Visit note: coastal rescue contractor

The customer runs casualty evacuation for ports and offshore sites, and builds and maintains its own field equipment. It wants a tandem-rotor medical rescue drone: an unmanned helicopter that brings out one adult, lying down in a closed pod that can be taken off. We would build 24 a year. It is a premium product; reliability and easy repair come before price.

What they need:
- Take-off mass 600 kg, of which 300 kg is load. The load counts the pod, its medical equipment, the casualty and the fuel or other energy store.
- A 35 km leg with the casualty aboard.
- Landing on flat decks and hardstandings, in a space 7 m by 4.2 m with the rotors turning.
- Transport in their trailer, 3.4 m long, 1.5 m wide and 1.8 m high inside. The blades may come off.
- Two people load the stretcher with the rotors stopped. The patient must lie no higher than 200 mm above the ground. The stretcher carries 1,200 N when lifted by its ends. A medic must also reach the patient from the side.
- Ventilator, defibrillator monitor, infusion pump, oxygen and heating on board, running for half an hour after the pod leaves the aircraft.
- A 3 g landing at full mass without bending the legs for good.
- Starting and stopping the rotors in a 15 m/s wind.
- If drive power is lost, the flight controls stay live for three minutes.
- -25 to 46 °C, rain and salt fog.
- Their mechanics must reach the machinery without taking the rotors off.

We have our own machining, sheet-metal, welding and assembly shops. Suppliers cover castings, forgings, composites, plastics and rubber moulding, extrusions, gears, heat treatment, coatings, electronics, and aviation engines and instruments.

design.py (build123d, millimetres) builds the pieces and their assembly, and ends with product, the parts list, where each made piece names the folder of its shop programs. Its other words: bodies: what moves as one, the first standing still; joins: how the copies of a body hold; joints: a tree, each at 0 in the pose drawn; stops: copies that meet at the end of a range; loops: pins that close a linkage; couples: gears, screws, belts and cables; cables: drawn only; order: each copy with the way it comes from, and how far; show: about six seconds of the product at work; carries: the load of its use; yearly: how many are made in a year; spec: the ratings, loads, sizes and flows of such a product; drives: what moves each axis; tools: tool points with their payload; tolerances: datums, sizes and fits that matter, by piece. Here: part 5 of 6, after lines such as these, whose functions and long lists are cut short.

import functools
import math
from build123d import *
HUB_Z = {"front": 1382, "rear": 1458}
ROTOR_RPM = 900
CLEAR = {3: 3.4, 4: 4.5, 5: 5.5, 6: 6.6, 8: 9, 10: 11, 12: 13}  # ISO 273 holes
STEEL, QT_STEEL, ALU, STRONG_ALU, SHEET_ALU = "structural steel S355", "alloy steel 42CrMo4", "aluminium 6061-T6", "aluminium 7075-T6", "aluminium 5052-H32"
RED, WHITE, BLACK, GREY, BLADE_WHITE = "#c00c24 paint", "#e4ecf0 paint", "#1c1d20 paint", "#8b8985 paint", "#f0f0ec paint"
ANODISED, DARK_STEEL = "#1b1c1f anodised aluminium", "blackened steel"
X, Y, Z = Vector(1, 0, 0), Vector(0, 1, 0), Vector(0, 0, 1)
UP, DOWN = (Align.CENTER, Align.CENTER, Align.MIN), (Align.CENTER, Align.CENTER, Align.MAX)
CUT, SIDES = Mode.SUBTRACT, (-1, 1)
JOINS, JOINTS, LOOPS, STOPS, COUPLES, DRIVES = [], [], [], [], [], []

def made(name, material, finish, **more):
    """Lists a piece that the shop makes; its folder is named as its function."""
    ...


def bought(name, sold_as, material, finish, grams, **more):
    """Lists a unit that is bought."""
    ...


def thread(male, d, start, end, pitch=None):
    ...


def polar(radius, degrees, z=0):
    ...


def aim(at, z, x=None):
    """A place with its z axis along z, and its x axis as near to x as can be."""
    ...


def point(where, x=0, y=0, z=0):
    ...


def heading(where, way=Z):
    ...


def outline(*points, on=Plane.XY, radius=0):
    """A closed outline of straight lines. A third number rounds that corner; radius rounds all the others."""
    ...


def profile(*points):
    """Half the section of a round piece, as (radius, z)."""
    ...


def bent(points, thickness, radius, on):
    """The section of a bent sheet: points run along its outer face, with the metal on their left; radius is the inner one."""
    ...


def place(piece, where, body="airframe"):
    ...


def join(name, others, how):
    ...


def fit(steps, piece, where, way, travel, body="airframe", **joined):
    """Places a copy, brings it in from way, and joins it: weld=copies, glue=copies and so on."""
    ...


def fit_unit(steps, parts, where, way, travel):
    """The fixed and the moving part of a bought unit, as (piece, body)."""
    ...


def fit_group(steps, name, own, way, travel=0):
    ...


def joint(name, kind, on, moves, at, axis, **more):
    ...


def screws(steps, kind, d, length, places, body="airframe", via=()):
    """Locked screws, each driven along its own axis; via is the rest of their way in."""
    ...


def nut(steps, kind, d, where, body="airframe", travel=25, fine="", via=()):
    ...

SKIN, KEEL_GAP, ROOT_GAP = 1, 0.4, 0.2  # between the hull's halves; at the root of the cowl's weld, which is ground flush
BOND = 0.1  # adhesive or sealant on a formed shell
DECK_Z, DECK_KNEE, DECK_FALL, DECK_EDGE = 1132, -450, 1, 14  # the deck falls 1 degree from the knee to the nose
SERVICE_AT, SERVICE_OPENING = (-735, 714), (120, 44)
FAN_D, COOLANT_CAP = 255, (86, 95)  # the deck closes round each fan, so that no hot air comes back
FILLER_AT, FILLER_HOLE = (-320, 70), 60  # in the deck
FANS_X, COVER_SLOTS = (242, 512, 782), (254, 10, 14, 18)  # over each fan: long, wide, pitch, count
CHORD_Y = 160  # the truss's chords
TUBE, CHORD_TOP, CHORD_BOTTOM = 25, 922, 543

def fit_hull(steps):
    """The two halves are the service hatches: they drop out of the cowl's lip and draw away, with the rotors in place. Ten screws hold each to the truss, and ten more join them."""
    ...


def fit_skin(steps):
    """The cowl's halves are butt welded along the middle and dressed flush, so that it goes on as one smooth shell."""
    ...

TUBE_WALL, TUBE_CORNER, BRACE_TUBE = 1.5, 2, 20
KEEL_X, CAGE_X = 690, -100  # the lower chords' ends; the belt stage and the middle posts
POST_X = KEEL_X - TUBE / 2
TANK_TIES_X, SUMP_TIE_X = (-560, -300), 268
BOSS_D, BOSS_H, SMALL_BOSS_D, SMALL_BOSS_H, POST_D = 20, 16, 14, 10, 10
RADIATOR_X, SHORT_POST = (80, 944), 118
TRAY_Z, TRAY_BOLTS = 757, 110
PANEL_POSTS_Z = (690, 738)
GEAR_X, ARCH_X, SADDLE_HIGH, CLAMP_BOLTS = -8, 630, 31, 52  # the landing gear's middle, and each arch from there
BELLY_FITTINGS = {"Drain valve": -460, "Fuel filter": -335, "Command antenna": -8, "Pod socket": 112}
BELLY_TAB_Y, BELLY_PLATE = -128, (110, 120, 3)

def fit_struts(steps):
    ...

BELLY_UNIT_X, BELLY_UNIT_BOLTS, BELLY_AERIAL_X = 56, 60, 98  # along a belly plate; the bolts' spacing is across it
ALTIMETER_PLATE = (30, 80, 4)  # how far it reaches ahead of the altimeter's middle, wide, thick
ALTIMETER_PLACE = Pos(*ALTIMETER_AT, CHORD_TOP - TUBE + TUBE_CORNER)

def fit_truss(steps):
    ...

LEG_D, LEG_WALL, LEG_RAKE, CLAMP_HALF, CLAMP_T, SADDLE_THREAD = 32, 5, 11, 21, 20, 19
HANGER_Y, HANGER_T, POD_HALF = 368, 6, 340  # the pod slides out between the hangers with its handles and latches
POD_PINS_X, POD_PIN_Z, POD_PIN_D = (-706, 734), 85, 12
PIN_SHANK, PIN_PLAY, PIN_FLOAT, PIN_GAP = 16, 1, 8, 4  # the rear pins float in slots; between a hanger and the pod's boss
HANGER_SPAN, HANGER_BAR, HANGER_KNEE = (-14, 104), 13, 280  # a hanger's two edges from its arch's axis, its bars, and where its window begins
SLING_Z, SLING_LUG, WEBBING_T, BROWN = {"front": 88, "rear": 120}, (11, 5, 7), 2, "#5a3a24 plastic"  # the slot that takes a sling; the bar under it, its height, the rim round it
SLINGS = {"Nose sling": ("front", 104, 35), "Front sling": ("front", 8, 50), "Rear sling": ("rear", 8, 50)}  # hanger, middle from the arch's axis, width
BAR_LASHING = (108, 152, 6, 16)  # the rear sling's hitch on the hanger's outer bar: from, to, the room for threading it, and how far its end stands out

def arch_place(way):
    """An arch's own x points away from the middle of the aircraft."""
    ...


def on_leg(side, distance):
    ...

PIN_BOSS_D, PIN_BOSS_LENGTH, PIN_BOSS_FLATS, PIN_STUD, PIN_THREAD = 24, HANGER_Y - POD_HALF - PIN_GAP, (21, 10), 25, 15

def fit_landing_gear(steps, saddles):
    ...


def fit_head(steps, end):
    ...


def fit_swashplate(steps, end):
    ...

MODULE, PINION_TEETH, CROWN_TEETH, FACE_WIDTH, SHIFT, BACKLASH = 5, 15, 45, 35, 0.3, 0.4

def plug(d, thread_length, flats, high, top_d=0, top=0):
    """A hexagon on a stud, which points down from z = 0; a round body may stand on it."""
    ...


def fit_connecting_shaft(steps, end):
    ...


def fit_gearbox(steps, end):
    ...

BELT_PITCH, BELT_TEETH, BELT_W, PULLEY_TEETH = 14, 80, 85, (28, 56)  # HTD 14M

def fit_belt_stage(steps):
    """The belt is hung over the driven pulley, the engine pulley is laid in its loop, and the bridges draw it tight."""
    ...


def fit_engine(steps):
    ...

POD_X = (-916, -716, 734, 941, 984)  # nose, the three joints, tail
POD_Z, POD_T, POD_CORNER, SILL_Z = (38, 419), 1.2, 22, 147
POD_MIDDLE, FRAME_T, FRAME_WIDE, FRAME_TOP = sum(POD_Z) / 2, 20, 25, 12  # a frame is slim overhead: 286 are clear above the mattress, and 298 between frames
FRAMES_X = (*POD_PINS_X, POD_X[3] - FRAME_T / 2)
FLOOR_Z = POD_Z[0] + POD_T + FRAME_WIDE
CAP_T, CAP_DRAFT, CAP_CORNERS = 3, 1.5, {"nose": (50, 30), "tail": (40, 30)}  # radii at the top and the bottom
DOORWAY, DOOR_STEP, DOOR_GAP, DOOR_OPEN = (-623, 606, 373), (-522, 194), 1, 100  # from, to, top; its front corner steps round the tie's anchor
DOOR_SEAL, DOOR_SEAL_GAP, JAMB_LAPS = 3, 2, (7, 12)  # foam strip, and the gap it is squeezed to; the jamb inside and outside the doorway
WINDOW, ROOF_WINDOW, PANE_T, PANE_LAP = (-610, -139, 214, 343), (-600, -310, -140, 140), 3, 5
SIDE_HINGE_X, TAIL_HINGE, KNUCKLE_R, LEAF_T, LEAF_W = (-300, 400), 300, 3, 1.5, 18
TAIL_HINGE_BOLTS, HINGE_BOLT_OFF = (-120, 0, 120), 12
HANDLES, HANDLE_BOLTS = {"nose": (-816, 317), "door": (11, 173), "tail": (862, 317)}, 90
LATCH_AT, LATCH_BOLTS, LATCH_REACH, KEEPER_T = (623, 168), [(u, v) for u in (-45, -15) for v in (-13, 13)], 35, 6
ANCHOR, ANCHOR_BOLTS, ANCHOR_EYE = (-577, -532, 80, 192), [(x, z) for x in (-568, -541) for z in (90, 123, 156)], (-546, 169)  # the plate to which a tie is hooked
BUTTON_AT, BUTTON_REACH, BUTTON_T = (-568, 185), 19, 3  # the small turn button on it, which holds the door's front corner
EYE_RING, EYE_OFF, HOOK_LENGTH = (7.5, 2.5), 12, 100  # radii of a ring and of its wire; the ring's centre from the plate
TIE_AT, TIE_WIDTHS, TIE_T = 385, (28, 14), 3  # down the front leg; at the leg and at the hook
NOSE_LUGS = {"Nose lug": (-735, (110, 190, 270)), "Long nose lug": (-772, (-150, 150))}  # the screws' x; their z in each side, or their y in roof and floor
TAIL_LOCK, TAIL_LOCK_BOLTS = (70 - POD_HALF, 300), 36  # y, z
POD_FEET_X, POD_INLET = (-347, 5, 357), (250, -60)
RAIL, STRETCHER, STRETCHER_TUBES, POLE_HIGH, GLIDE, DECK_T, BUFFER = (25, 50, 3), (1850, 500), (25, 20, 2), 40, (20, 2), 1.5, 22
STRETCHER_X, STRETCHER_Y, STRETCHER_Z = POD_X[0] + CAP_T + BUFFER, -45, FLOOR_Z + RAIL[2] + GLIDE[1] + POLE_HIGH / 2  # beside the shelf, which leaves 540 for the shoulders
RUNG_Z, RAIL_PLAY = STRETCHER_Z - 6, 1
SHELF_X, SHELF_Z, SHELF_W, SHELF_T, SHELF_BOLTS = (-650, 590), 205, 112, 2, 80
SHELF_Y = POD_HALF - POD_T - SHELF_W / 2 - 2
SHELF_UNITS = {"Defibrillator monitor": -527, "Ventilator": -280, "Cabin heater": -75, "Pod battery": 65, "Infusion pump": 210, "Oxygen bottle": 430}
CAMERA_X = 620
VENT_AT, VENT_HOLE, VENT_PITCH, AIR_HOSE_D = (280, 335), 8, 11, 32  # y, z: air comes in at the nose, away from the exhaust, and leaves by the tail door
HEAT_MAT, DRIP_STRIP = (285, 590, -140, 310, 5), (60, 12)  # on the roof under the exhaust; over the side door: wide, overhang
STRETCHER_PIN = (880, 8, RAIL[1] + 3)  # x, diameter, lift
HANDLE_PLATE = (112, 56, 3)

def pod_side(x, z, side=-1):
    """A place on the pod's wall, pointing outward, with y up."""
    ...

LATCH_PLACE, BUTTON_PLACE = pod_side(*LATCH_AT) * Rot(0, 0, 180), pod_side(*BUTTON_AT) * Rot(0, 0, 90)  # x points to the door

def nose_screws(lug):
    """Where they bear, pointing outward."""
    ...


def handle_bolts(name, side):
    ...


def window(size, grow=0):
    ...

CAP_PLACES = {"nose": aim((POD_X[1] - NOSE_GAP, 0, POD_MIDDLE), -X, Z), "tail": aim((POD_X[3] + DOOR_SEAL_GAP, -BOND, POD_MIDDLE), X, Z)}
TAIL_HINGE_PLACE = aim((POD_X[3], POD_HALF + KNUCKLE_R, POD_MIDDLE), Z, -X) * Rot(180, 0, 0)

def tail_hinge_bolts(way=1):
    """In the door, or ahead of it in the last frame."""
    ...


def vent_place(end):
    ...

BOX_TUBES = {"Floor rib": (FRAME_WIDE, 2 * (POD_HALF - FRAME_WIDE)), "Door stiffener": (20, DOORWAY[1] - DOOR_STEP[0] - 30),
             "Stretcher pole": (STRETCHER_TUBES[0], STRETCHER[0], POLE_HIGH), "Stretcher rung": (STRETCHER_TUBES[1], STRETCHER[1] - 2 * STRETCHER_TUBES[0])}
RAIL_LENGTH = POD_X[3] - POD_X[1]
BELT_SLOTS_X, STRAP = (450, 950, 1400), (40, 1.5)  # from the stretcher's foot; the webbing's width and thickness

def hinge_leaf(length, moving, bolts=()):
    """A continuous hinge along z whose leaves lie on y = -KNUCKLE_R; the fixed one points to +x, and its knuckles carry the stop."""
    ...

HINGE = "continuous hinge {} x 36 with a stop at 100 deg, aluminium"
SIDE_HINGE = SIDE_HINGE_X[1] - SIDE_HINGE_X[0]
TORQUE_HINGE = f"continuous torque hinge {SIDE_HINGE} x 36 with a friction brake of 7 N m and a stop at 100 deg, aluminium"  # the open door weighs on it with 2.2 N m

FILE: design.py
@bought("Side hinge flap", TORQUE_HINGE, "aluminium 5052-H32", WHITE, 65)
def make_side_hinge_flap():
    return hinge_leaf(SIDE_HINGE, True)


@bought("Tail hinge leaf", HINGE.format(TAIL_HINGE), "aluminium 5052-H32", WHITE, 40)
def make_tail_hinge_leaf():
    return hinge_leaf(TAIL_HINGE, False, TAIL_HINGE_BOLTS)


@bought("Tail hinge flap", HINGE.format(TAIL_HINGE), "aluminium 5052-H32", WHITE, 28)
def make_tail_hinge_flap():
    return hinge_leaf(TAIL_HINGE, True, TAIL_HINGE_BOLTS)


LATCH = "turn latch with spring washer and friction brake, 1 N m, base 70 x 40"

@bought("Latch base", LATCH, "stainless steel 304", "stainless steel", 60)
def make_latch_base():
    with BuildPart() as base:
        extrude(outline((-55, -20), (14, -20), (14, 20), (-55, 20), radius=4), 3)
        Cylinder(8, KEEPER_T + 0.1, align=UP)
        Cylinder(4, KEEPER_T + 5.2, align=UP)
        with Locations((0, 0, KEEPER_T + 5.2)):
            Cylinder(7, 2, align=UP)
        with Locations(*LATCH_BOLTS):
            Cylinder(CLEAR[4] / 2, 8, mode=CUT)
    return base.part


@bought("Latch lever", LATCH, "stainless steel 304", "#3a3d42 paint", 25)
def make_latch_lever():
    with BuildPart() as lever:
        with BuildSketch(Plane.XY.offset(KEEPER_T + 0.1)):
            with Locations((LATCH_REACH / 2 - 4, 0)):
                SlotOverall(LATCH_REACH + 8, 14)
            Circle(4.03, mode=CUT)
        extrude(amount=5)
        for side in SIDES:  # ramps that draw the door onto its seal
            extrude(outline((side * 2, KEEPER_T + 0.1), (side * 7.5, KEEPER_T + 0.1), (side * 7.5, KEEPER_T + 2), on=Plane.YZ.offset(10)), LATCH_REACH, dir=X, mode=CUT)
    return lever.part


@made("Anchor plate", "stainless steel 304", "stainless steel")
def make_anchor_plate():
    """In the flat: x along the pod, y up."""
    with BuildPart() as plate:
        with BuildSketch():
            add(window(ANCHOR))
            for places, d in ((ANCHOR_BOLTS, CLEAR[4]), ([ANCHOR_EYE], 6), ([BUTTON_AT], 5)):
                with Locations(*places):
                    Circle(d / 2, mode=CUT)
        extrude(amount=KEEPER_T)
    return plate.part


TURN_BUTTON = "turn button 25 long on an M5 shoulder stud, with spring washer and friction brake, 0.3 N m"


@bought("Button stud", TURN_BUTTON, "stainless steel 304", "#3a3d42 paint", 4, threads=[thread(True, 5, (0, 0, 0), (0, 0, -5.5))])
def make_button_stud():
    top = BUTTON_T + 0.1
    with BuildPart() as pivot:
        revolve(profile((0, -5.5), (2.5, -5.5), (2.5, 0), (3.5, 0), (3.5, top), (5.5, top), (5.5, top + 2, 1), (0, top + 2)), Axis.Z)
    return pivot.part


@bought("Button lever", TURN_BUTTON, "stainless steel 304", "#3a3d42 paint", 6)
def make_button_lever():
    with BuildPart() as lever:
        with BuildSketch(Plane.XY.offset(0.05)):
            with Locations((BUTTON_REACH / 2 - 3, 0)):
                SlotOverall(BUTTON_REACH + 6, 12)
            Circle(3.53, mode=CUT)
        extrude(amount=BUTTON_T)
        for side in SIDES:  # ramps that draw the door onto its seal
            extrude(outline((side * 2, 0), (side * 6.5, 0), (side * 6.5, 1.6), on=Plane.YZ.offset(8)), BUTTON_REACH, dir=X, mode=CUT)
    return lever.part


def wire_ring(at):
    with BuildPart() as wire:
        with Locations(at):
            Torus(*EYE_RING, rotation=(90, 0, 0))
    return wire.part


@bought("Anchor eye", "lashing eye bolt M6 x 6, ring 10 x 20, stainless A2, thread lock", "stainless steel 304", "#3a3d42 paint", 12, threads=[thread(True, 6, (0, 0, 0), (0, 0, -5.8))])
def make_anchor_eye():
    with BuildPart() as eye:
        revolve(profile((0, -5.8), (3, -5.8), (3, 0), (6, 0), (6, 2), (3.5, 4), (0, 4)), Axis.Z)
        add(wire_ring(Pos(0, 0, EYE_OFF)))
    return eye.part


def tie_line(side):
    """The place of a tie's loop on the front leg, with z up the leg; of its hook, with x toward the loop; and of the eye on the pod."""
    arch, foot = arch_place(-1), point(pod_side(*ANCHOR_EYE, side), 0, 0, KEEPER_T)
    loop, centre = point(arch, *on_leg(-side, TIE_AT)), foot + Y * side * EYE_OFF
    up, pull = point(arch, *on_leg(-side, 0)) - loop, (loop - centre).normalized()
    hook = aim(centre + pull * 2 * (EYE_RING[0] - EYE_RING[1]), pull.cross(up).cross(pull), pull)
    return aim(loop, up, -pull), hook, aim(foot, Y * side, pull)


TIE_DOWN = "tie-down strap 28 wide with a sewn loop, screw tensioner and hook, LC 100 daN"
HOOK_MOUTH = (-4.6, 2.6)  # along the pull, from the middle of its bend
TIE_TIP = tie_line(1)[0].inverse() * tie_line(1)[1] * Pos(HOOK_LENGTH, 0)


@bought("Tie strap", TIE_DOWN, "fabric", BROWN, 18)
def make_tie_strap():
    """Holds the pod forward against its pins, so that it can't chatter on them."""
    wide, narrow = [w / 2 for w in TIE_WIDTHS]
    tip = [(p.X, p.Z) for p in (point(TIE_TIP, 0, 0, side * narrow) for side in SIDES)]
    with BuildPart() as strap:
        Cylinder(LEG_D / 2 + WEBBING_T, 2 * wide)
        extrude(outline((LEG_D / 2, wide), (LEG_D / 2, -wide), (LEG_D / 2 + 4, -wide), *tip, (LEG_D / 2 + 4, wide), on=Plane.XZ), TIE_T / 2, both=True)
        Cylinder(LEG_D / 2, 2 * wide, mode=CUT)
    return strap.part


@bought("Tie hook", TIE_DOWN, "steel", DARK_STEEL, 55)
def make_tie_hook():
    r = TIE_WIDTHS[1] / 2
    with BuildPart() as hook:
        add(wire_ring(Pos()))
        with Locations((sum(HOOK_MOUTH) / 2, 0)):
            Box(HOOK_MOUTH[1] - HOOK_MOUTH[0], 10, 12, align=UP, mode=CUT)
        revolve(outline((EYE_RING[0], 0), (EYE_RING[0], 2), (14, 2), (20, 5), (HOOK_LENGTH - 14, 5), (HOOK_LENGTH - 10, r), (HOOK_LENGTH, r), (HOOK_LENGTH, 0)), Axis.X)
    return hook.part


def sling(name):
    """Webbing under the pod's floor, lashed through the lug of each hanger; it takes the pod if a pin should fail."""
    end, _, wide = SLINGS[name]
    top, low = SLING_Z[end], SLING_Z[end] - SLING_LUG[0]
    reach = Vector(HANGER_Y + 1 - POD_HALF + POD_CORNER, low - POD_Z[0] - POD_CORNER)
    corner = POD_HALF - POD_CORNER * (1 - math.tan((math.atan2(reach.Y, reach.X) + math.asin(POD_CORNER / reach.length)) / 2))
    with BuildPart() as band:
        extrude(bent([(HANGER_Y + 1, low), (corner, POD_Z[0]), (-corner, POD_Z[0]), (-HANGER_Y - 1, low)], WEBBING_T, POD_CORNER, Plane.YZ), wide / 2, both=True)
        with BuildSketch(Plane.YZ):
            with Locations((0, (top + low) / 2)), GridLocations(2 * HANGER_Y + HANGER_T, 0, 2, 1):
                RectangleRounded(HANGER_T + 2 * WEBBING_T, top - low + 2 * WEBBING_T, WEBBING_T)
                Rectangle(HANGER_T, top - low, mode=CUT)
        extrude(amount=wide / 2, both=True)
    return band.part


@bought("Nose sling", "polyester lashing strap 35 x 2, 1.2 m, LC 1000 daN", "fabric", BROWN, 80)
def make_nose_sling():
    return sling("Nose sling")


@bought("Front sling", "polyester lashing strap 50 x 2, 1.2 m, LC 2000 daN", "fabric", BROWN, 110)
def make_front_sling():
    return sling("Front sling")


@bought("Rear sling", "polyester lashing strap 50 x 2, 1.7 m, LC 2000 daN", "fabric", BROWN, 160)
def make_rear_sling():
    """Its tails are led aft and hitched round the hangers' outer bars, down against the rear pins' rings, which they keep from turning."""
    low, high, _, tail = BAR_LASHING
    bar, eye = HANGER_SPAN[1] - HANGER_BAR / 2 - SLINGS["Rear sling"][1], SLING_Z["rear"]
    with BuildPart() as band:
        with BuildSketch(Plane((bar, HANGER_Y + HANGER_T / 2, low))):
            RectangleRounded(HANGER_BAR + 2 * WEBBING_T, HANGER_T + 2 * WEBBING_T, WEBBING_T)
            Rectangle(HANGER_BAR / 2 + tail, WEBBING_T, align=(Align.MIN, Align.CENTER))
            Rectangle(HANGER_BAR, HANGER_T, mode=CUT)
        extrude(amount=high - low)
        extrude(outline((0, low + 2), (bar, low + 2), (bar, high - 8), (0, eye - 1), on=Plane.XZ.offset(-HANGER_Y - HANGER_T)), WEBBING_T, dir=Y)
        mirror(about=Plane.XZ)
        add(sling("Rear sling"))
    return band.part


LOCK, LOCK_DEEP = "quarter-turn cam lock with detent and friction brake, square socket, flange mounted", POD_X[4] + DOOR_SEAL_GAP - POD_X[3] + FRAME_T + 0.1


@bought("Tail lock body", LOCK, "zinc", "chrome", 70, threads=[thread(False, 4, (u * TAIL_LOCK_BOLTS / 2, 0, -CAP_T), (u * TAIL_LOCK_BOLTS / 2, 0, -CAP_T - 8)) for u in SIDES])
def make_tail_lock_body():
    with BuildPart() as body:
        with BuildSketch(Plane.XY.offset(-CAP_T)):
            SlotCenterToCenter(TAIL_LOCK_BOLTS, 14)
        extrude(amount=-8)
        Cylinder(10, LOCK_DEEP, align=DOWN)
        Cylinder(6.03, LOCK_DEEP, align=DOWN, mode=CUT)
        with GridLocations(TAIL_LOCK_BOLTS, 0, 2, 1):
            Cylinder(2, 20, align=DOWN, mode=CUT)
    return body.part


@bought("Tail lock cam", LOCK, "steel", "zinc steel", 60)
def make_tail_lock_cam():
    with BuildPart() as cam:
        Cylinder(6, LOCK_DEEP, align=DOWN)
        Box(7, 7, 8, align=DOWN, mode=CUT)
        with BuildSketch(Plane.XY.offset(-LOCK_DEEP - 1.5)) as tongue:
            with Locations((0, 25)):
                SlotCenterToCenter(50, 18, rotation=90)
        extrude(tongue.sketch, -2.5)
        extrude(tongue.sketch, 1.5, taper=62)  # the ramp that draws the door onto its seal
    return cam.part


HANDLE = "chest handle 100 wide with rubber grip, M5 from behind"


@bought("Handle bail", HANDLE, "stainless steel 304", "#50565e paint", 95, threads=[thread(False, 5, (u * HANDLE_BOLTS / 2, 0, 0), (u * HANDLE_BOLTS / 2, 0, 10)) for u in SIDES])
def make_handle_bail():
    half = HANDLE_BOLTS / 2
    with BuildPart() as bail:
        with GridLocations(HANDLE_BOLTS, 0, 2, 1):
            Box(15, 16, 17, align=UP)
        fillet(bail.edges().filter_by(Axis.Z), 3)
        with BuildLine() as path:
            FilletPolyline((-half, -6, 12), (-half, -27, 12), (half, -27, 12), (half, -6, 12), radius=12)
        with BuildSketch(Plane((-half, -6, 12), z_dir=-Y)):
            Circle(3.5)
        sweep(path=path.wire())
        with GridLocations(HANDLE_BOLTS, 0, 2, 1):
            Cylinder(2.5, 10, align=UP, mode=CUT)
    return bail.part


@bought("Handle grip", HANDLE, "rubber EPDM", "black rubber", 15)
def make_handle_grip():
    with BuildPart() as grip:
        with Locations(aim((0, -27, 12), X)):
            Cylinder(9, 58)
            fillet(grip.edges().filter_by(GeomType.CIRCLE), 3)
            Cylinder(3.5, 58, mode=CUT)
    return grip.part


PIN_GRIP = HANGER_T + PIN_GAP
PIN_TIP = PIN_GRIP + PIN_THREAD - 1


@bought("Pod pin", "locking pin 16 x 10 with self-locking M12 tip and D-ring", "stainless steel 316", "#3a3d42 paint", 95, threads=[thread(True, POD_PIN_D, (0, 0, -PIN_GRIP), (0, 0, -PIN_TIP))])
def make_pod_pin():
    t, r = POD_PIN_D / 2, PIN_SHANK / 2
    with BuildPart() as pin:
        revolve(profile((0, -PIN_TIP), (t - 1, -PIN_TIP), (t, 1 - PIN_TIP), (t, -PIN_GRIP), (r - 1, -PIN_GRIP), (r, 1 - PIN_GRIP), (r, 0), (13, 0), (13, 12, 3), (0, 12)), Axis.Z)
        with BuildSketch(Plane.XY.offset(5)):
            with Locations((16, 0)):
                RectangleRounded(36, 44, 8)
                RectangleRounded(28, 36, 4, mode=CUT)
        extrude(amount=4)
    return pin.part


def instrument(length, deep, high, bolts, screw=5, screen=None):
    """A case on z = 0 with two tapped holes under it; it faces -y."""
    with BuildPart() as case:
        Box(length, deep, high, align=UP)
        fillet([e for e in case.edges() if e.center().Z > 1], min(length, deep, high) / 6)
        if screen:
            with BuildSketch(Plane.XZ.offset(deep / 2)):
                with Locations((-length / 10, high / 2)):
                    RectangleRounded(*screen, 3)
            extrude(amount=-2, mode=CUT)
            with Locations(aim((length / 2 - 24, -deep / 2, high / 2), -Y)):
                Cylinder(7, 6, align=UP)
        with GridLocations(bolts, 0, 2, 1):
            Cylinder(screw / 2, 10, align=UP, mode=CUT)
    return case.part


def feet(bolts, screw=5):
    return [thread(False, screw, (u * bolts / 2, 0, 0), (u * bolts / 2, 0, 10)) for u in SIDES]


@bought("Defibrillator monitor", "transport defibrillator with ECG, SpO2 and blood pressure monitor, 24 V 60 W", "PC-ABS", "#a3202c plastic", 2100, threads=feet(SHELF_BOLTS))
def make_defibrillator_monitor():
    return instrument(195, 96, 105, SHELF_BOLTS, screen=(110, 60))


@bought("Ventilator", "transport ventilator, 24 V 50 W", "PC-ABS", "#33353a plastic", 3200, threads=feet(SHELF_BOLTS))
def make_ventilator():
    return instrument(280, 96, 105, SHELF_BOLTS, screen=(150, 60))


@bought("Infusion pump", "volumetric infusion pump, 24 V 15 W", "PC-ABS", "white plastic", 900, threads=feet(SHELF_BOLTS))
def make_infusion_pump():
    return instrument(110, 90, 80, SHELF_BOLTS, screen=(46, 40))


@bought("Pod battery", "LiFePO4 battery 25.6 V 10 Ah with BMS, thermistor, isolated charger and fused outlets", "aluminium", "#30343a paint", 2600, threads=feet(SHELF_BOLTS))
def make_pod_battery():
    return instrument(150, 96, 110, SHELF_BOLTS)


@bought("Cabin heater", "cabin heater 24 V 200 W with fresh-air blower, filter, air sensors, thermostat and thermal fuse", "aluminium", "#8d9298 paint", 1100, threads=feet(SHELF_BOLTS))
def make_cabin_heater():
    with BuildPart() as heater:
        add(instrument(120, 96, 96, SHELF_BOLTS))
        with BuildSketch(Plane.XZ.offset(48)):
            with Locations((0, 46)), GridLocations(0, 11, 1, 5):
                SlotOverall(76, 5)
        extrude(amount=-6, mode=CUT)
        with Locations((0, VENT_AT[0] - SHELF_Y, 90)):
            Cylinder(22, VENT_AT[1] - SHELF_Z - 68, align=UP)
        with Locations(aim((0, VENT_AT[0] - SHELF_Y, VENT_AT[1] - SHELF_Z), -X)):
            Cylinder(AIR_HOSE_D / 2 + 2, 50, align=UP)  # intake
    return heater.part


@bought("Oxygen bottle", "medical oxygen bottle 1 l, 200 bar, with regulator and cradle", "aluminium", "white paint", 1900, threads=feet(SHELF_BOLTS))
def make_oxygen_bottle():
    with BuildPart() as bottle:
        with Locations(aim((0, 0, 54), -X)):
            add(revolve(profile((0, -145), (42, -145, 14), (42, 105, 30), (11, 112), (11, 120), (19, 120), (19, 145), (0, 145)), Axis.Z, mode=Mode.PRIVATE))
        with GridLocations(SHELF_BOLTS, 0, 2, 1):
            Box(22, 70, 40, align=UP)
            Cylinder(2.5, 10, align=UP, mode=CUT)
    return bottle.part


def dome_camera(bolts, screw):
    with BuildPart() as camera:
        add(instrument(bolts + 16, 44, 14, bolts, screw))
        revolve(profile((0, 14), (16, 14), (16, 32, 15), (0, 32)), Axis.Z)
    return camera.part


@bought("Cabin camera", "dome video camera with microphone and lamp, 24 V 6 W", "PC-ABS", "black plastic", 120, threads=feet(40, 4))
def make_cabin_camera():
    return dome_camera(40, 4)


@bought("Pod inlet", "sealed bulkhead connector M20, 12 pins, keyed, 28 V 15 A", "aluminium", ANODISED, 35, threads=[thread(True, 20, (0, 0, 0), (0, 0, -16), 1.5)])
def make_pod_inlet():
    return plug(20, 16, 24, 3, 18, 8)


def fit_handle(steps, name, side, wall, body="airframe", via=()):
    """The handles at the four corners carry the pod, and have a plate behind them."""
    where, plate = pod_side(*HANDLES[name], side), HANDLE_PLATE[2] * (name != "door")
    if plate:
        fit(steps, "Handle plate", where * Pos(0, 0, -wall - plate), [heading(where) * -100, X * 250], 0)
    fit_unit(steps, [("Handle bail", body), ("Handle grip", body)], where, heading(where), 20)
    screws(steps, "Button", 5, 12 if plate else 10, [at * Pos(0, 0, -wall - plate) * Rot(180, 0, 0) for at in handle_bolts(name, side)], body, via)


def lash(steps, piece, where, tied):
    name = place(piece, where)
    steps.append({"put": [name], "in_place": "tied"})
    join(name, tied, "tie")
    return name


def fit_lashings(steps):
    for name, (end, u, _) in SLINGS.items():
        lash(steps, name, Pos(GEAR_X + (ARCH_X + u) * (1 if end == "rear" else -1), 0), [f"{end.title()} pod hanger-{k}" for k in (1, 2)])
    for k, side in enumerate(SIDES, 1):
        loop, where, anchor = tie_line(side)
        eye = fit(steps, "Anchor eye", anchor, Y * side, 10)
        fit(steps, "Tie hook", where, [heading(where, X) * -4, heading(where) * -15, Y * side * 30], 0, linked=eye)
        lash(steps, "Tie strap", loop, "Leg arch-1")


def fit_pod(steps):
    own, flat = [], Plane.XZ.location
    tray = fit(own, "Pod tray", Pos(), Z, 10)
    ribs = [fit(own, "Floor rib", aim((x, -BOX_TUBES["Floor rib"][1] / 2, FLOOR_Z - FRAME_WIDE / 2), Z, Y), Z, 120, weld=tray) for x in POD_FEET_X]
    frames = [fit(own, "Pod frame", aim((x - FRAME_T / 2, 0, POD_MIDDLE), X, Y), Z, 120, weld=tray) for x in FRAMES_X[:2]]
    hood = fit(own, "Pod hood", Pos(), Z, 290, weld=[tray, *frames])
    for lug in NOSE_LUGS:
        for where in nose_screws(lug):
            fit(own, lug, aim(point(where, 0, 0, -CAP_T), -heading(where), X.cross(heading(where))), -X, 10, weld=frames[0])
    inside = lambda depth: flat * Pos(0, 0, POD_HALF - POD_T - depth)
    spacer = fit(own, "Jamb spacer", inside(DOOR_SEAL_GAP), [Y * 100, X * 1450], 0, weld=[tray, hood])
    jamb = fit(own, "Door jamb", inside(DOOR_SEAL_GAP + 2), [Y * 100, X * 1450], 0, weld=spacer)
    ring = fit(own, "Tail ring", Pos(), X, 30, weld=frames[1])
    frames.append(fit(own, "Pod frame", aim((FRAMES_X[2] - FRAME_T / 2, 0, POD_MIDDLE), X, Y), X, 30, weld=ring))
    rails = [fit(own, "Stretcher rail", aim((POD_X[1] + RAIL_LENGTH / 2, STRETCHER_Y + side * (STRETCHER[1] / 2 + RAIL[2] + RAIL_PLAY), FLOOR_Z + RAIL[1] / 2), -Y * side, X), X, RAIL_LENGTH + 10, weld=frames + ribs)
             for side in SIDES]
    poles_y = [STRETCHER_Y + side * (STRETCHER[1] - STRETCHER_TUBES[0]) / 2 for side in SIDES]
    pin_at = (STRETCHER_PIN[0], poles_y[0], FLOOR_Z + RAIL[1])
    plunger = fit_unit(own, [("Plunger body", "airframe"), ("Plunger pin", "stretcher pin")], Pos(pin_at), [Z * 60, X * 200], 0)
    join(plunger[0], rails[0], "weld")
    fit(own, "Pod shelf", Pos(), [-Y * 60, X * 1650], 0, weld=hood)
    door = []
    leaf = fit(door, "Side door", flat * Pos(0, 0, POD_HALF - POD_T), -Y, 10, "side door")
    fit(door, "Door stiffener", Pos(DOOR_STEP[0] + 15, POD_T + 10 - POD_HALF, WINDOW[2] - 22), Y, 10, "side door", weld=leaf)
    for where in (BUTTON_PLACE * Pos(BUTTON_REACH, 0), LATCH_PLACE * Pos(LATCH_REACH - 8, 0)):
        fit(door, "Latch keeper", where, -Y, 10, "side door", weld=leaf)
    fit_group(own, "side door", door, -Y, 40)
    pivot = aim((sum(SIDE_HINGE_X) / 2, -POD_HALF - KNUCKLE_R, DOORWAY[2] - DOOR_GAP / 2), X, Z)
    hinge = fit_unit(own, [("Side hinge leaf", "airframe"), ("Side hinge flap", "side door")], pivot, -Y, 20)
    join(hinge[0], hood, "weld")
    join(hinge[1], leaf, "weld")
    joint("side door", "hinge", "airframe", "side door", pivot.position, -X, range=[0, DOOR_OPEN], after={"front latch": 90, "rear latch": 90}, holds_by=hinge)
    STOPS.append({"joint": "side door", "at": DOOR_OPEN, "between": hinge})
    seal = place("Side door seal", inside(DOOR_SEAL_GAP))
    own.append({"put": [seal], "in_place": "wound"})  # laid round the jamb from the roll, with the door open
    join(seal, jamb, "glue")
    fit(own, "Side pane", flat * Pos(0, 0, POD_HALF - POD_T - PANE_T), [Y * 200, X * 1650], 0, "side door", glue=leaf)
    fit_handle(own, "door", -1, POD_T, "side door", [Y * 150, X * 1100])
    fit(own, "Side pane", flat * Pos(0, 0, POD_T - POD_HALF), [-Y * 200, X * 1650], 0, glue=hood)
    for piece, y in (("Roof pane", 0), ("Heat mat", 0), ("Drip strip", -POD_HALF - DRIP_STRIP[1])):
        fit(own, piece, Pos(0, y, POD_Z[1]), Z, 10, glue=hood)
    for y, rail in zip(poles_y, rails):
        fit(own, "Glide strip", Pos(POD_X[1] + RAIL_LENGTH / 2, y, FLOOR_Z + RAIL[2]), X, RAIL_LENGTH + 10, glue=rail)
        own[-1]["aside"] = {plunger[1]: [0, 0, STRETCHER_PIN[2]]}
    for side in SIDES:
        fit(own, "Anchor plate", flat * Pos(0, 0, -side * (POD_HALF + KEEPER_T / 2) - KEEPER_T / 2), Y * side, 20)
        screws(own, "Button", 4, 16, [pod_side(*at, side) * Pos(0, 0, KEEPER_T) for at in ANCHOR_BOLTS])
        for x, z in ANCHOR_BOLTS:
            nut(own, "Lock", 4, pod_side(x, z, side) * Pos(0, 0, -POD_T) * Rot(180, 0, 0), travel=14, via=[Z * (SILL_Z - z), Y * -side * 150, X * 1700])
    latches = {"front latch": fit_unit(own, [("Button stud", "airframe"), ("Button lever", "front latch")], BUTTON_PLACE * Pos(0, 0, KEEPER_T), -Y, 20),
               "rear latch": fit_unit(own, [("Latch base", "airframe"), ("Latch lever", "rear latch")], LATCH_PLACE, -Y, 20)}
    screws(own, "Button", 4, 12, [LATCH_PLACE * Pos(*at, 3) for at in LATCH_BOLTS])
    for at in LATCH_BOLTS:
        nut(own, "Lock", 4, LATCH_PLACE * Pos(*at, -POD_T) * Rot(180, 0, 0), travel=12, via=[Z * 50, Y * 150, X * 1700])
    for (body, parts), where in zip(latches.items(), (BUTTON_PLACE, LATCH_PLACE)):
        joint(body, "hinge", "airframe", body, where.position, -Y, holds_by=parts)
    fit_handle(own, "door", 1, POD_T, via=[-Y * 150, X * 1100])
    for side in SIDES:
        fit_handle(own, "tail", side, POD_T, via=[Y * -side * 150, X * 250])
    for piece, x in SHELF_UNITS.items():
        fit(own, piece, Pos(x, SHELF_Y, SHELF_Z), [Z * 2, -Y * 200, X * (POD_X[4] + 200 - x)], 0)
    screws(own, "Button", 5, 10, [aim((x + u * SHELF_BOLTS / 2, SHELF_Y, SHELF_Z - SHELF_T), -Z) for x in SHELF_UNITS.values() for u in SIDES], via=[-Z * 20, X * 1700])
    fit(own, "Cabin camera", aim((CAMERA_X, 0, POD_Z[1] - POD_T), -Z), [-Z * 60, X * 450], 0)
    screws(own, "Button", 4, 10, [Pos(CAMERA_X + u * 20, 0, POD_Z[1]) for u in SIDES])
    fit(own, "Pod inlet", Pos(*POD_INLET, POD_Z[1]), Z, 20)
    nut(own, "Thin", 20, aim((*POD_INLET, POD_Z[1] - POD_T), -Z), fine="x1.5")
    for x in POD_FEET_X:
        for side in SIDES:
            fit(own, "Pod foot", aim((x, side * (POD_HALF - 50), POD_Z[0]), -Z), -Z, 10, glue=tray)
    nose = []
    cap = fit(nose, "Pod nose", CAP_PLACES["nose"], -X, 10)
    for side in SIDES:
        fit_handle(nose, "nose", side, CAP_T)
    buffers = [fit(nose, "Stretcher buffer", aim((POD_X[0] + CAP_T, STRETCHER_Y + side * 150, RUNG_Z), X), X, 200, glue=cap) for side in SIDES]
    fit(nose, "Air intake", vent_place("nose") * aim((0, 0, -CAP_T), -Z), X, 200, glue=cap)
    fit(own, "Nose seal", aim((POD_X[1], 0, POD_MIDDLE), -X, Y), -X, 80, glue=frames[0])
    fit_group(own, "pod nose", nose, -X, 80)
    screws(own, "Button", 5, 12, [where for lug in NOSE_LUGS for where in nose_screws(lug)])
    for x in POD_PINS_X:
        for side in SIDES:
            fit(own, "Pin boss", pod_side(x, POD_PIN_Z, side), Y * side, 30)

    bed, top = [], Pos(STRETCHER_X, STRETCHER_Y, RUNG_Z + STRETCHER_TUBES[1] / 2)
    poles = [fit(bed, "Stretcher pole", Pos(STRETCHER_X, y, STRETCHER_Z), Z, 10, "stretcher") for y in poles_y]
    rungs = [fit(bed, "Stretcher rung", aim((STRETCHER_X + STRETCHER_TUBES[1] / 2 + k * (STRETCHER[0] - STRETCHER_TUBES[1]) / 5, STRETCHER_Y - BOX_TUBES["Stretcher rung"][1] / 2, RUNG_Z), Z, Y), Z, 30, "stretcher", weld=poles)
             for k in range(6)]
    deck = fit(bed, "Stretcher deck", top, Z, 20, "stretcher", weld=rungs)
    for y, pole in zip(poles_y, poles):
        for way in SIDES:
            fit(bed, "Pole plug", aim((STRETCHER_X + STRETCHER[0] * (way > 0), y, STRETCHER_Z), X * way, Z), X * way, 20, "stretcher", press=pole)
    pad = fit(bed, "Mattress", top * Pos(STRETCHER[0] / 2, 0, DECK_T), Z, 10, "stretcher", glue=deck)  # held by hook-and-loop tape, so that it comes off for cleaning
    for x in BELT_SLOTS_X:
        strap = place("Patient strap", top * Pos(x, 0, DECK_T), "stretcher")
        bed.append({"put": [strap], "in_place": "threaded"})  # and buckled over the patient
        join(strap, pad, "tie")
    fit_group(own, "stretcher", bed, X, STRETCHER[0])
    own[-1]["aside"] = {plunger[1]: [0, 0, STRETCHER_PIN[2]]}
    joint("stretcher", "slide", "airframe", "stretcher", (0, STRETCHER_Y, STRETCHER_Z), X, range=[0, POD_X[3] - STRETCHER_X], comes_out=True,
          after={"tail lock": 90, "tail door": DOOR_OPEN, "stretcher pin": STRETCHER_PIN[2]})
    joint("stretcher pin", "slide", "airframe", "stretcher pin", pin_at, Z, range=[0, STRETCHER_PIN[2]], holds_by=plunger)
    STOPS.extend({"joint": "stretcher pin", "at": at, "between": plunger} for at in (0, STRETCHER_PIN[2]))
    fit(own, "Tail door seal", aim((POD_X[3], 0, POD_MIDDLE), X, Y), X, 10, glue=frames[2])
    STOPS.append({"joint": "stretcher", "at": 0, "between": [rungs[0], buffers[0]]})

    door, lock = [], aim((POD_X[4] + DOOR_SEAL_GAP, *TAIL_LOCK), X, Z)
    cap = fit(door, "Tail door", CAP_PLACES["tail"], X, 10, "tail door")
    for side in SIDES:
        fit(door, "Stretcher buffer", aim((POD_X[4] + DOOR_SEAL_GAP - CAP_T, STRETCHER_Y + side * 150, RUNG_Z), -X), -X, 50, "tail door", glue=cap)
    parts = fit_unit(door, [("Tail lock body", "tail door"), ("Tail lock cam", "tail lock")], lock, -X, 50)
    screws(door, "Button", 4, 10, [lock * Pos(u * TAIL_LOCK_BOLTS / 2, 0, BOND) for u in SIDES], "tail door")
    hinge = fit_unit(door, [("Tail hinge leaf", "airframe"), ("Tail hinge flap", "tail door")], TAIL_HINGE_PLACE, Y, 20)
    screws(door, "Button", 4, 12, tail_hinge_bolts(), "tail door")
    for where in tail_hinge_bolts():
        nut(door, "Lock", 4, where * Pos(0, 0, -LEAF_T - CAP_T - 0.4 - BOND) * Rot(180, 0, 0), "tail door", 12)
    fit_group(own, "tail door", door, [Y * 20, X * 80])
    screws(own, "Button", 4, 12, tail_hinge_bolts(-1))
    joint("tail door", "hinge", "airframe", "tail door", TAIL_HINGE_PLACE.position, Z, range=[0, DOOR_OPEN], after={"tail lock": 90}, holds_by="hand")
    joint("tail lock", "hinge", "tail door", "tail lock", lock.position, X, holds_by=parts)
    STOPS.append({"joint": "tail door", "at": DOOR_OPEN, "between": hinge})
    fit_group(steps, "pod", own, X, 1800)  # on the ground it is rolled in from behind, on a dolly 32 high
    for x in POD_PINS_X:
        for side in SIDES:
            fit(steps, "Pod pin", aim((x, side * (HANGER_Y + HANGER_T), POD_PIN_Z), Y * side, X * math.copysign(1, x)), Y * side, 50)
    return deck


# ---------------------------------------------------------------- fuel, cooling and electrics
TANK_X, TANK_HALF, TANK_HIGH, TANK_CORNER, TANK_WALL = (-635, -220), 140, 300, 30, 4
TANK_PLACE = Pos(sum(TANK_X) / 2, 0, CHORD_BOTTOM + TUBE + TANK_HIGH / 2)
TANK_PORTS = {"Fuel pump": (-90, 50), "Filler neck": (FILLER_AT[0] - sum(TANK_X) / 2, 40)}  # along x, diameter
TANK_STRAPS_Y, TANK_DRAIN = 85, (BELLY_FITTINGS["Drain valve"] - sum(TANK_X) / 2, -96, 8)  # the drain: x, y, diameter


def tank_body(wall):
    with BuildPart() as body:
        Box(TANK_X[1] - TANK_X[0] - 2 * wall, 2 * (TANK_HALF - wall), TANK_HIGH - 2 * wall)
        fillet(body.edges(), TANK_CORNER - wall)
    return body.part


@made("Fuel tank", "PA6", "#e6e0c8 plastic")
def make_fuel_tank():
    with BuildPart() as tank:
        add(tank_body(0))
        add(tank_body(TANK_WALL), mode=CUT)
        for x, d in TANK_PORTS.values():
            with Locations((x, 0, TANK_HIGH / 2)):
                Cylinder(d / 2, 20, mode=CUT)
        with Locations((*TANK_DRAIN[:2], -TANK_HIGH / 2)):
            Cylinder(TANK_DRAIN[2] / 2, 20, mode=CUT)
    return tank.part


@bought("Fuel pump", "in-tank twin fuel pump 28 V 80 W with strainer and level sender, weld-on flange", "PA6", "black plastic", 850)
def make_fuel_pump():
    with BuildPart() as pump:
        revolve(profile((0, 8 - TANK_HIGH), (24, 8 - TANK_HIGH), (24, 130 - TANK_HIGH), (8, 140 - TANK_HIGH), (8, -10), (24.8, -10), (24.8, 0), (36, 0), (36, 6), (14, 8), (14, 20), (0, 20)), Axis.Z)
    return pump.part


@bought("Filler neck", "filler neck 40 with offset hose, flush vented cap and roll-over valve, weld-on flange", "PA6", "black plastic", 320)
def make_filler_neck():
    top, aside = DECK_Z - TANK_PLACE.position.Z - TANK_HIGH / 2, FILLER_AT[1]
    with BuildPart() as neck:
        with BuildLine() as path:
            FilletPolyline((0, 0, -10), (0, 0, 25), (0, aside, 95), (0, aside, top - 14), radius=45)
        with BuildSketch(Plane.XY.offset(-10)):
            Circle(19.8)
            Circle(16.5, mode=CUT)
        sweep(path=path.wire())
        revolve(profile((18, 0), (30, 0), (30, 4), (18, 4)), Axis.Z)
        with Locations((0, aside, top)):
            Cylinder(FILLER_HOLE / 2 - 2, 14, align=DOWN)
            Box(36, 12, 4, align=DOWN, mode=CUT)  # for the folding key
    return neck.part


@bought("Drain spigot", "hose spigot 8, weld-on flange", "PA6", "black plastic", 3)
def make_drain_spigot():
    with BuildPart() as spigot:
        revolve(profile((2.5, 0), (11, 0), (11, -3), (4, -3), (4, -14), (2.5, -14)), Axis.Z)
    return spigot.part


def wrapped(circles, grow):
    """The outline of a band round circles (u, v, radius) that are listed anticlockwise."""
    wheels = [(Vector(u, v), r + grow) for u, v, r in circles]
    pairs = list(zip(wheels, wheels[1:] + wheels[:1]))
    normals = [math.degrees(math.atan2((b - a).Y, (b - a).X) - math.acos((ra - rb) / (b - a).length)) for (a, ra), (b, rb) in pairs]
    with BuildSketch(Plane.XZ) as shape:
        with BuildLine():
            for k, ((a, ra), (b, rb)) in enumerate(pairs):
                CenterArc(a, ra, normals[k - 1], (normals[k] - normals[k - 1]) % 360)
                Line(a + polar(ra, normals[k]), b + polar(rb, normals[k]))
        make_face()
    return shape.sketch


@bought("Tank strap", "lashing strap 25 wide with cam buckle, 5 kN", "fabric", "#202226 plastic", 90, flexible=True)
def make_tank_strap():
    r, low = TANK_CORNER, CHORD_BOTTOM + TUBE
    fore, aft, reach = TANK_X[0] + r, TANK_X[1] - r, TUBE / 2 - TUBE_CORNER
    circles = [(aft, low + r, r), (aft, low + TANK_HIGH - r, r), (fore, low + TANK_HIGH - r, r), (fore, low + r, r),
               *[(x + way * reach, CHORD_BOTTOM + TUBE_CORNER, TUBE_CORNER) for x, way in zip(TANK_TIES_X, SIDES)]]
    with BuildPart() as strap:
        extrude(wrapped(circles, STRAP[1]), 12.5, both=True)
        extrude(wrapped(circles, 0), 12.5, both=True, mode=CUT)
    return strap.part


RADIATOR_Z, RADIATOR_HALF, RADIATOR_HIGH = CHORD_TOP + SHORT_POST, 145, 50
RADIATOR_PORTS = [(RADIATOR_X[0] + 10, -100), (RADIATOR_X[0] + 10, 100), (RADIATOR_X[1] - 10, -100), (RADIATOR_X[1] - 10, 100)]  # coolant ahead, oil behind


FAN_BOLTS, FAN_LUG, FAN_SHROUD = 200, 3, DECK_Z - SKIN - 2 - RADIATOR_Z - RADIATOR_HIGH
FAN_SCREWS = [(x + u * FAN_BOLTS / 2, v * FAN_BOLTS / 2) for x in FANS_X for u in SIDES for v in SIDES]

# In hover the fans pass 1.65 kg/s of air, which 62 kW warm by 37 K: on a 46 C day the coolant stays under 115 C.
@bought("Radiator", "aluminium radiator 50 kW with oil cooler 12 kW and pressure cap, core 810 x 290 x 50", "aluminium", "aluminium", 9200,
        threads=[thread(False, 5, (*at, RADIATOR_HIGH), (*at, RADIATOR_HIGH - 10)) for at in FAN_SCREWS])
def make_radiator():
    fore, aft = RADIATOR_X
    with BuildPart() as core:
        extrude(outline((fore - 15, -RADIATOR_HALF), (aft + 15, -RADIATOR_HALF), (aft + 15, RADIATOR_HALF), (fore - 15, RADIATOR_HALF), radius=10), RADIATOR_HIGH)
        with Locations(((fore + aft) / 2, 0)), GridLocations(0, 20, 1, 14):
            Box(aft - fore - 54, 8, RADIATOR_HIGH, align=UP, mode=CUT)
        with BuildSketch():
            with Locations(*[(x, 0) for x in RADIATOR_X]):
                SlotCenterToCenter(2 * CHORD_Y, 22, rotation=90)
        extrude(amount=3)
        with Locations(*[(x, side * CHORD_Y) for x in RADIATOR_X for side in SIDES]):
            Cylinder(CLEAR[5] / 2, 8, mode=CUT)
        with Locations(*RADIATOR_PORTS):
            Cylinder(11, 20, align=DOWN)
        with Locations((*COOLANT_CAP, RADIATOR_HIGH)):
            Cylinder(20, 50, align=UP)  # cap
        with Locations(*[(*at, RADIATOR_HIGH) for at in FAN_SCREWS]):
            Cylinder(2.5, 10, align=DOWN, mode=CUT)
    return core.part


@bought("Cooling fan", "sealed brushless radiator fan 255, 28 V 600 W, 2050 m3/h at 500 Pa, puller, 110 C", "PA6-GF30", "black plastic", 1900)
def make_cooling_fan():
    """Shroud and wheel are drawn as one"""
    with BuildPart() as fan:
        with BuildSketch():
            with PolarLocations(0, 2, 45, 180):
                SlotCenterToCenter(FAN_BOLTS * math.sqrt(2), 16)
            with GridLocations(FAN_BOLTS, FAN_BOLTS, 2, 2):
                Circle(CLEAR[5] / 2, mode=CUT)
        extrude(amount=FAN_LUG)
        revolve(profile((FAN_D / 2, 0), (FAN_D / 2 + 3, 0), (FAN_D / 2 + 3, FAN_SHROUD), (FAN_D / 2, FAN_SHROUD)), Axis.Z)
        Cylinder(45, 50, align=UP)
        with PolarLocations(0, 7), Locations(Pos(80, 0, 21) * Rot(28, 0, 0)):
            Box(86, 44, 2)
    return fan.part


TRAY_WIDE, TRAY_T, TRAY_ROOF = 2 * CHORD_Y + 24, 3, (134, 118, 6)  # the roof: how high over the middle, how far out, its fall
BOARD, BOARD_T, BOARD_BOLTS, BOARD_AT, STANDOFF = (130, 90), 1.6, (120, 80), (-68, -58), 10
BAYS = {"computer": ((76, -58), 80), "wide": ((-52, 55), 120), "narrow": ((92, 55), 50)}  # on a tray: the middle, and the bolts' distance
TRAY_UNITS = {"front": {"computer": "Flight computer", "wide": "Battery", "narrow": "Radio"}, "rear": {"computer": "Flight computer", "wide": "Power box", "narrow": "Engine controller"}}
UNIT_SIZES = {"Flight computer": (120, 90, 45), "Battery": (175, 100, 110), "Radio": (90, 100, 40), "Power box": (175, 100, 60), "Engine controller": (90, 100, 50)}
BOARD_PLUGS = {"supply": (-45, -33), "servo 1": (-40, 33), "servo 2": (-5, 33), "servo 3": (30, 33), "bus": (10, -36), "pickup": (40, -36)}


def tray_place(end):
    """On the tray's outer face, with y up."""
    way = -1 if end == "front" else 1
    return aim((way * (KEEL_X + SMALL_BOSS_H + TRAY_T), 0, TRAY_Z), X * way, Y * way)


def board_bolts():
    return [(BOARD_AT[0] + u * BOARD_BOLTS[0] / 2, BOARD_AT[1] + v * BOARD_BOLTS[1] / 2) for u in SIDES for v in SIDES]


def bay_bolts():
    return [(u + way * bolts / 2, v) for (u, v), bolts in BAYS.values() for way in SIDES]


@made("Avionics tray", SHEET_ALU, "aluminium")
def make_avionics_tray():
    """Its back screens the electronics from the engine, and its roof from rain."""
    high, out, fall = TRAY_ROOF
    with BuildPart() as tray:
        extrude(bent([(-TRAY_BOLTS - 12, -TRAY_T), (high, -TRAY_T), (high - fall, out)], TRAY_T, TRAY_T, Plane.YZ), TRAY_WIDE / 2, both=True)
        with BuildSketch():
            with GridLocations(2 * CHORD_Y, 2 * TRAY_BOLTS, 2, 2):
                Circle(CLEAR[6] / 2)
            with Locations(*board_bolts()):
                Circle(CLEAR[3] / 2)
            with Locations(*bay_bolts()):
                Circle(CLEAR[5] / 2)
        extrude(amount=-TRAY_T, mode=CUT)
    return tray.part


@made("Rotor control board", "FR4", "green")
def make_rotor_control_board():
    with BuildPart() as board:
        with BuildSketch():
            Rectangle(*BOARD)
            with GridLocations(*BOARD_BOLTS, 2, 2):
                Circle(1.6, mode=CUT)
        extrude(amount=BOARD_T)
    return board.part


@bought("Standoff", "hexagon standoff M3 x 10, tapped through", "brass", "nickel", 1.7, threads=[thread(False, 3, (0, 0, 0), (0, 0, STANDOFF))])
def make_standoff():
    with BuildPart() as post:
        with BuildSketch():
            RegularPolygon(2.75, 6, major_radius=False)
            Circle(1.5, mode=CUT)
        extrude(amount=STANDOFF)
    return post.part


@bought("Flight computer", "flight computer with inertial unit, barometer and GNSS receiver, 28 V 15 W, CAN", "aluminium", "#b4482c paint", 520, threads=feet(BAYS["computer"][1]))
def make_flight_computer():
    return instrument(*UNIT_SIZES["Flight computer"], BAYS["computer"][1])


@bought("Battery", "LiFePO4 starter and backup battery 25.6 V 12 Ah, 300 A, with BMS and thermistor", "ABS", "#22252a plastic", 3300, threads=feet(BAYS["wide"][1]))
def make_battery():
    return instrument(*UNIT_SIZES["Battery"], BAYS["wide"][1])


@bought("Radio", "command and video radio, two channels, 28 V 40 W", "aluminium", "#5d6168 paint", 450, threads=feet(BAYS["narrow"][1]))
def make_radio():
    return instrument(*UNIT_SIZES["Radio"], BAYS["narrow"][1])


@bought("Power box", "power distribution box 28 V 150 A with main contactor, ignition and fuel relays and 16 fuses", "PA6-GF30", "black plastic", 1100, threads=feet(BAYS["wide"][1]))
def make_power_box():
    return instrument(*UNIT_SIZES["Power box"], BAYS["wide"][1])


@bought("Engine controller", "dual-lane engine controller with speed governor, 28 V 60 W, CAN", "aluminium", "aluminium", 900, threads=feet(BAYS["narrow"][1]))
def make_engine_controller():
    return instrument(*UNIT_SIZES["Engine controller"], BAYS["narrow"][1])


PANEL_T = 4
PANEL_PLACE = aim((SERVICE_AT[0], -CHORD_Y - TUBE / 2 - SHORT_POST - PANEL_T, SERVICE_AT[1]), -Y)
PANEL_ITEMS = (("Stop button", -40, 16), ("Panel switch", -12, 12), ("Panel switch", 10, 12), ("Service socket", 35, 16))  # along x, thread


@made("Service panel", ALU, ANODISED)
def make_service_panel():
    with BuildPart() as panel:
        with BuildSketch():
            RectangleRounded(140, 68, 5)
            with Locations(*[(-POST_X - SERVICE_AT[0], z - SERVICE_AT[1]) for z in PANEL_POSTS_Z]):
                Circle(CLEAR[5] / 2, mode=CUT)
            for _, x, d in PANEL_ITEMS:
                with Locations((x, 0)):
                    Circle(d / 2, mode=CUT)
        extrude(amount=-PANEL_T)
    return panel.part


@bought("Stop button", "emergency stop button M16, latching, 28 V 3 A", "PA6", "#d01818 plastic", 25, threads=[thread(True, 16, (0, 0, 0), (0, 0, -12), 1)])
def make_stop_button():
    return plug(16, 28, 19, 8, 26, 12)


@bought("Panel switch", "sealed latching switch M12, 28 V 3 A", "stainless steel 303", "stainless steel", 14, threads=[thread(True, 12, (0, 0, 0), (0, 0, -12), 1)])
def make_panel_switch():
    return plug(12, 24, 14, 3, 9, 12)


@bought("Service socket", "sealed service socket M16 with cap, 8 pins, keyed", "brass", "nickel", 22, threads=[thread(True, 16, (0, 0, 0), (0, 0, -12), 1)])
def make_service_socket():
    return plug(16, 20, 19, 3, 16, 10)


STUD_M10 = [thread(True, 10, (0, 0, 0), (0, 0, -12))]


@bought("Drain valve", "fuel drain valve M10 with hose tail", "brass", DARK_STEEL, 30, threads=STUD_M10)
def make_drain_valve():
    return plug(10, 12, 14, 5, 9, 30)


@bought("Fuel filter", "fuel filter with water bowl, M10 port", "aluminium", ANODISED, 80, threads=STUD_M10)
def make_fuel_filter():
    return plug(10, 12, 17, 6, 26, 30)


@bought("Command antenna", "omnidirectional antenna 1.4 GHz in a radome, M10 stud", "ABS", "black plastic", 150, threads=STUD_M10)
def make_command_antenna():
    return plug(10, 12, 22, 4, 38, 115)


@bought("Pod socket", "quick-release socket, 12 pins, keyed, 28 V 15 A, M10 stud", "aluminium", ANODISED, 45, threads=STUD_M10)
def make_pod_socket():
    return plug(10, 12, 17, 5, 22, 30)


ALTIMETER = (80, 54, 18)


@bought("Radar altimeter", "radar altimeter 24 GHz, 28 V 4 W, CAN", "aluminium", "#26282c paint", 150, threads=feet(BELLY_UNIT_BOLTS))
def make_radar_altimeter():
    return instrument(*ALTIMETER, BELLY_UNIT_BOLTS)


@bought("Belly camera", "dome video camera, 28 V 6 W", "PC-ABS", "black plastic", 160, threads=feet(BELLY_UNIT_BOLTS))
def make_belly_camera():
    return dome_camera(BELLY_UNIT_BOLTS, 5)


@bought("Video antenna", "stub antenna 2.4 GHz, M6 stud", "ABS", "black plastic", 15, threads=[thread(True, 6, (0, 0, 0), (0, 0, -8))])
def make_video_antenna():
    return plug(6, 8, 10, 4, 8, 40)


def belly_unit(way):
    """On top of the front plate, or under the rear one."""
    return aim((way * (KEEL_X - TUBE + BELLY_UNIT_X), 0, CHORD_BOTTOM - BELLY_PLATE[2] * (way > 0)), -Z * way, Y)


def fit_tank(steps, ties):
    own = []
    tank = fit(own, "Fuel tank", TANK_PLACE, Z, 10)
    for piece, (x, _) in TANK_PORTS.items():
        fit(own, piece, TANK_PLACE * Pos(x, 0, TANK_HIGH / 2), Z, TANK_HIGH, weld=tank)  # only its flange is welded; the insert lifts out under a locking ring
    fit(own, "Drain spigot", TANK_PLACE * Pos(*TANK_DRAIN[:2], -TANK_HIGH / 2), -Z, 10, weld=tank)
    fit_group(steps, "tank", own, Z, 400)
    for side in SIDES:
        strap = place("Tank strap", Pos(0, side * TANK_STRAPS_Y))
        steps.append({"put": [strap], "in_place": "tied"})  # drawn tight by its buckle
        join(strap, [tank, *ties], "tie")


def fit_systems(steps):
    fit(steps, "Radiator", Pos(0, 0, RADIATOR_Z), Z, 120)
    screws(steps, "Button", 5, 12, [Pos(x, side * CHORD_Y, RADIATOR_Z + 3) for x in RADIATOR_X for side in SIDES])
    for x in FANS_X:
        fit(steps, "Cooling fan", Pos(x, 0, RADIATOR_Z + RADIATOR_HIGH), Z, 60)
    screws(steps, "Button", 5, 12, [Pos(*at, RADIATOR_Z + RADIATOR_HIGH + FAN_LUG) for at in FAN_SCREWS])
    for end, units in TRAY_UNITS.items():
        own, tray = [], tray_place(end)
        out, behind = heading(tray), lambda at: tray * aim((*at, -TRAY_T), -Z)
        fit(own, "Avionics tray", tray, out, 10)
        for bay, piece in units.items():
            fit(own, piece, tray * Pos(BAYS[bay][0]), out, 20)
        screws(own, "Button", 5, 10, [behind(at) for at in bay_bolts()])
        for at in board_bolts():
            fit(own, "Standoff", tray * Pos(at), out, 20)
        screws(own, "Cap", 3, 8, [behind(at) for at in board_bolts()])
        fit(own, "Rotor control board", tray * Pos(*BOARD_AT, STANDOFF), out, 60)
        screws(own, "Cap", 3, 6, [tray * Pos(*at, STANDOFF + BOARD_T) for at in board_bolts()])
        fit_group(steps, f"{end} tray", own, -Y, 400)
        screws(steps, "Cap", 6, 12, [tray * Pos(u * CHORD_Y, v * TRAY_BOLTS) for u in SIDES for v in SIDES])
    own = []
    fit(own, "Service panel", PANEL_PLACE, -Y, 10)
    for piece, x, _ in PANEL_ITEMS:
        fit(own, piece, PANEL_PLACE * Pos(x, 0), -Y, 30)
    fit_group(steps, "service panel", own, -Y, 40)
    screws(steps, "Button", 5, 12, [aim((-POST_X, PANEL_PLACE.position.Y, z), -Y) for z in PANEL_POSTS_Z])
    for piece, x in BELLY_FITTINGS.items():
        fit(steps, piece, aim((x, BELLY_TAB_Y, CHORD_BOTTOM + TUBE_CORNER), -Z), -Z, 15)
    for way, piece in zip(SIDES, ("Radar altimeter", "Belly camera")):
        fit(steps, piece, belly_unit(way), X * way, 100)
        screws(steps, "Button", 5, 10, [belly_unit(way) * aim((u * BELLY_UNIT_BOLTS / 2, 0, -BELLY_PLATE[2]), -Z) for u in SIDES])
    fit(steps, "Radar altimeter", ALTIMETER_PLACE * aim((0, 0, ALTIMETER_PLATE[2]), Z, Y), Z, 30)
    screws(steps, "Button", 5, 12, [ALTIMETER_PLACE * aim((0, side * BELLY_UNIT_BOLTS / 2, 0), -Z) for side in SIDES])
    fit(steps, "Video antenna", aim((KEEL_X - TUBE + BELLY_AERIAL_X, 0, CHORD_BOTTOM - BELLY_PLATE[2]), -Z), -Z, 15)
    nut(steps, "Thin", 6, Pos(KEEL_X - TUBE + BELLY_AERIAL_X, 0, CHORD_BOTTOM), travel=8)


# ---------------------------------------------------------------- the whole aircraft, in the order of assembly
ORDER = []
tank_ties, leg_saddles = fit_truss(ORDER)
fit_landing_gear(ORDER, leg_saddles)
fit_tank(ORDER, tank_ties)
pulleys, belt = fit_belt_stage(ORDER)
engine = fit_engine(ORDER)
fit_struts(ORDER)
bevels = {end: fit_gearbox(ORDER, end) for end in HUB_Z}
for end in HUB_Z:
    fit_connecting_shaft(ORDER, end)
fit_systems(ORDER)
fit_skin(ORDER)
for end in HUB_Z:
    fit_swashplate(ORDER, end)
    fit_head(ORDER, end)
fit_hull(ORDER)
stretcher = fit_pod(ORDER)
fit_lashings(ORDER)

BELT_RATIO, BEVEL_RATIO = PULLEY_TEETH[1] / PULLEY_TEETH[0], CROWN_TEETH / PINION_TEETH
COUPLES.append({"follows": "shaft line", "drive": "engine", "between": pulleys[::-1], "belt": belt})
COUPLES.extend({"follows": f"{end} rotor", "drive": "shaft line", "ratio": 1 / BEVEL_RATIO, "between": list(bevels[end])} for end in HUB_Z)
DRIVES.append({"joint": "engine", "by": engine, "rated": 215, "peak": 235, "speed": 6 * ROTOR_RPM * BELT_RATIO * BEVEL_RATIO})

# ---------------------------------------------------------------- cables and hoses
# 28 V bus: generator (3.5 kW, 125 A; a hot hover draws 3 kW) and battery (25.6 V 12 Ah), joined in the power box behind its main contactor.
#   Their 10 mm cables are single cores of 25 mm2; earth straps from battery, power box and engine to the truss close the circuit.
#   Every other cable carries its own return.
#   Each rotor control board, 20 A fuse, 8 mm cable: three servos with their encoders (5.7 A peak each, 7.5 A fuse, 7 mm cable with CAN).
#   Each flight computer, 3 A; radio, 3 A; engine controller, 10 A; fuel pump, 5 A; each of three cooling fans, 30 A, 8 mm cable;
#   each oil unit, 7.5 A, with CAN for its senders; pod socket, 15 A.
#   From the flight computers, with CAN: rotor control boards, both radar altimeters, air data probe, belly camera; 5 V to the satellite antennas.
# 5 V, 0.5 A, from each rotor control board: its controller and the speed pickup of its gearbox.
# 25.6 V in the pod, isolated, from its own battery (10 Ah, 15 A): defibrillator monitor, ventilator, infusion pump, heater, camera.
# The stop button opens the ignition and fuel relays in the power box, which stops the engine; the servos stay live.
CABLES = []
LOOM_Z, HOSE = 590, "black rubber"


def lead(d, *points, finish="black plastic"):
    """A cable through points; it leaves the first toward the second, and meets the last from the one before."""
    points = [Vector(p) for p in points]
    ways = [points[1] - points[0], *((b - a).normalized() + (c - b).normalized() for a, b, c in zip(points, points[1:], points[2:])), points[-1] - points[-2]]
    CABLES.append({"d": d, "finish": finish, "through": [["airframe", list(p), list(w.normalized())] for p, w in zip(points, ways)]})


def socket(end, bay, u, v=0, out=30):
    """A plug on the face of a unit on a tray, and a point straight out from it."""
    (bay_u, bay_v), high = BAYS[bay][0], UNIT_SIZES[TRAY_UNITS[end][bay]][2]
    return [point(tray_place(end), bay_u + u, bay_v + v, high + w) for w in (0, out)]


def board_plug(end, name, out=45):
    return [point(tray_place(end) * Pos(*BOARD_AT, STANDOFF + BOARD_T), *BOARD_PLUGS[name], w) for w in (8, 8 + out)]


def loom(y, x0, x1):
    """Along the keel beside the lower chord, tied to it."""
    step = math.copysign(40, x1 - x0)
    return [(x, y, LOOM_Z) for x in (x0, x0 + step, (x0 + x1) / 2, x1 - step, x1)]


def round_strut(way, y):
    """From a tray's units out over the end strut and down to a loom."""
    return [(way * 850, math.copysign(150, y), 770), (way * 810, y, 700), (way * 750, y, 625)]


def fore_and_aft(d, y, front, rear):
    lead(d, *front, *round_strut(-1, y), *loom(y, -650, 650), *round_strut(1, y)[::-1], *rear[::-1])
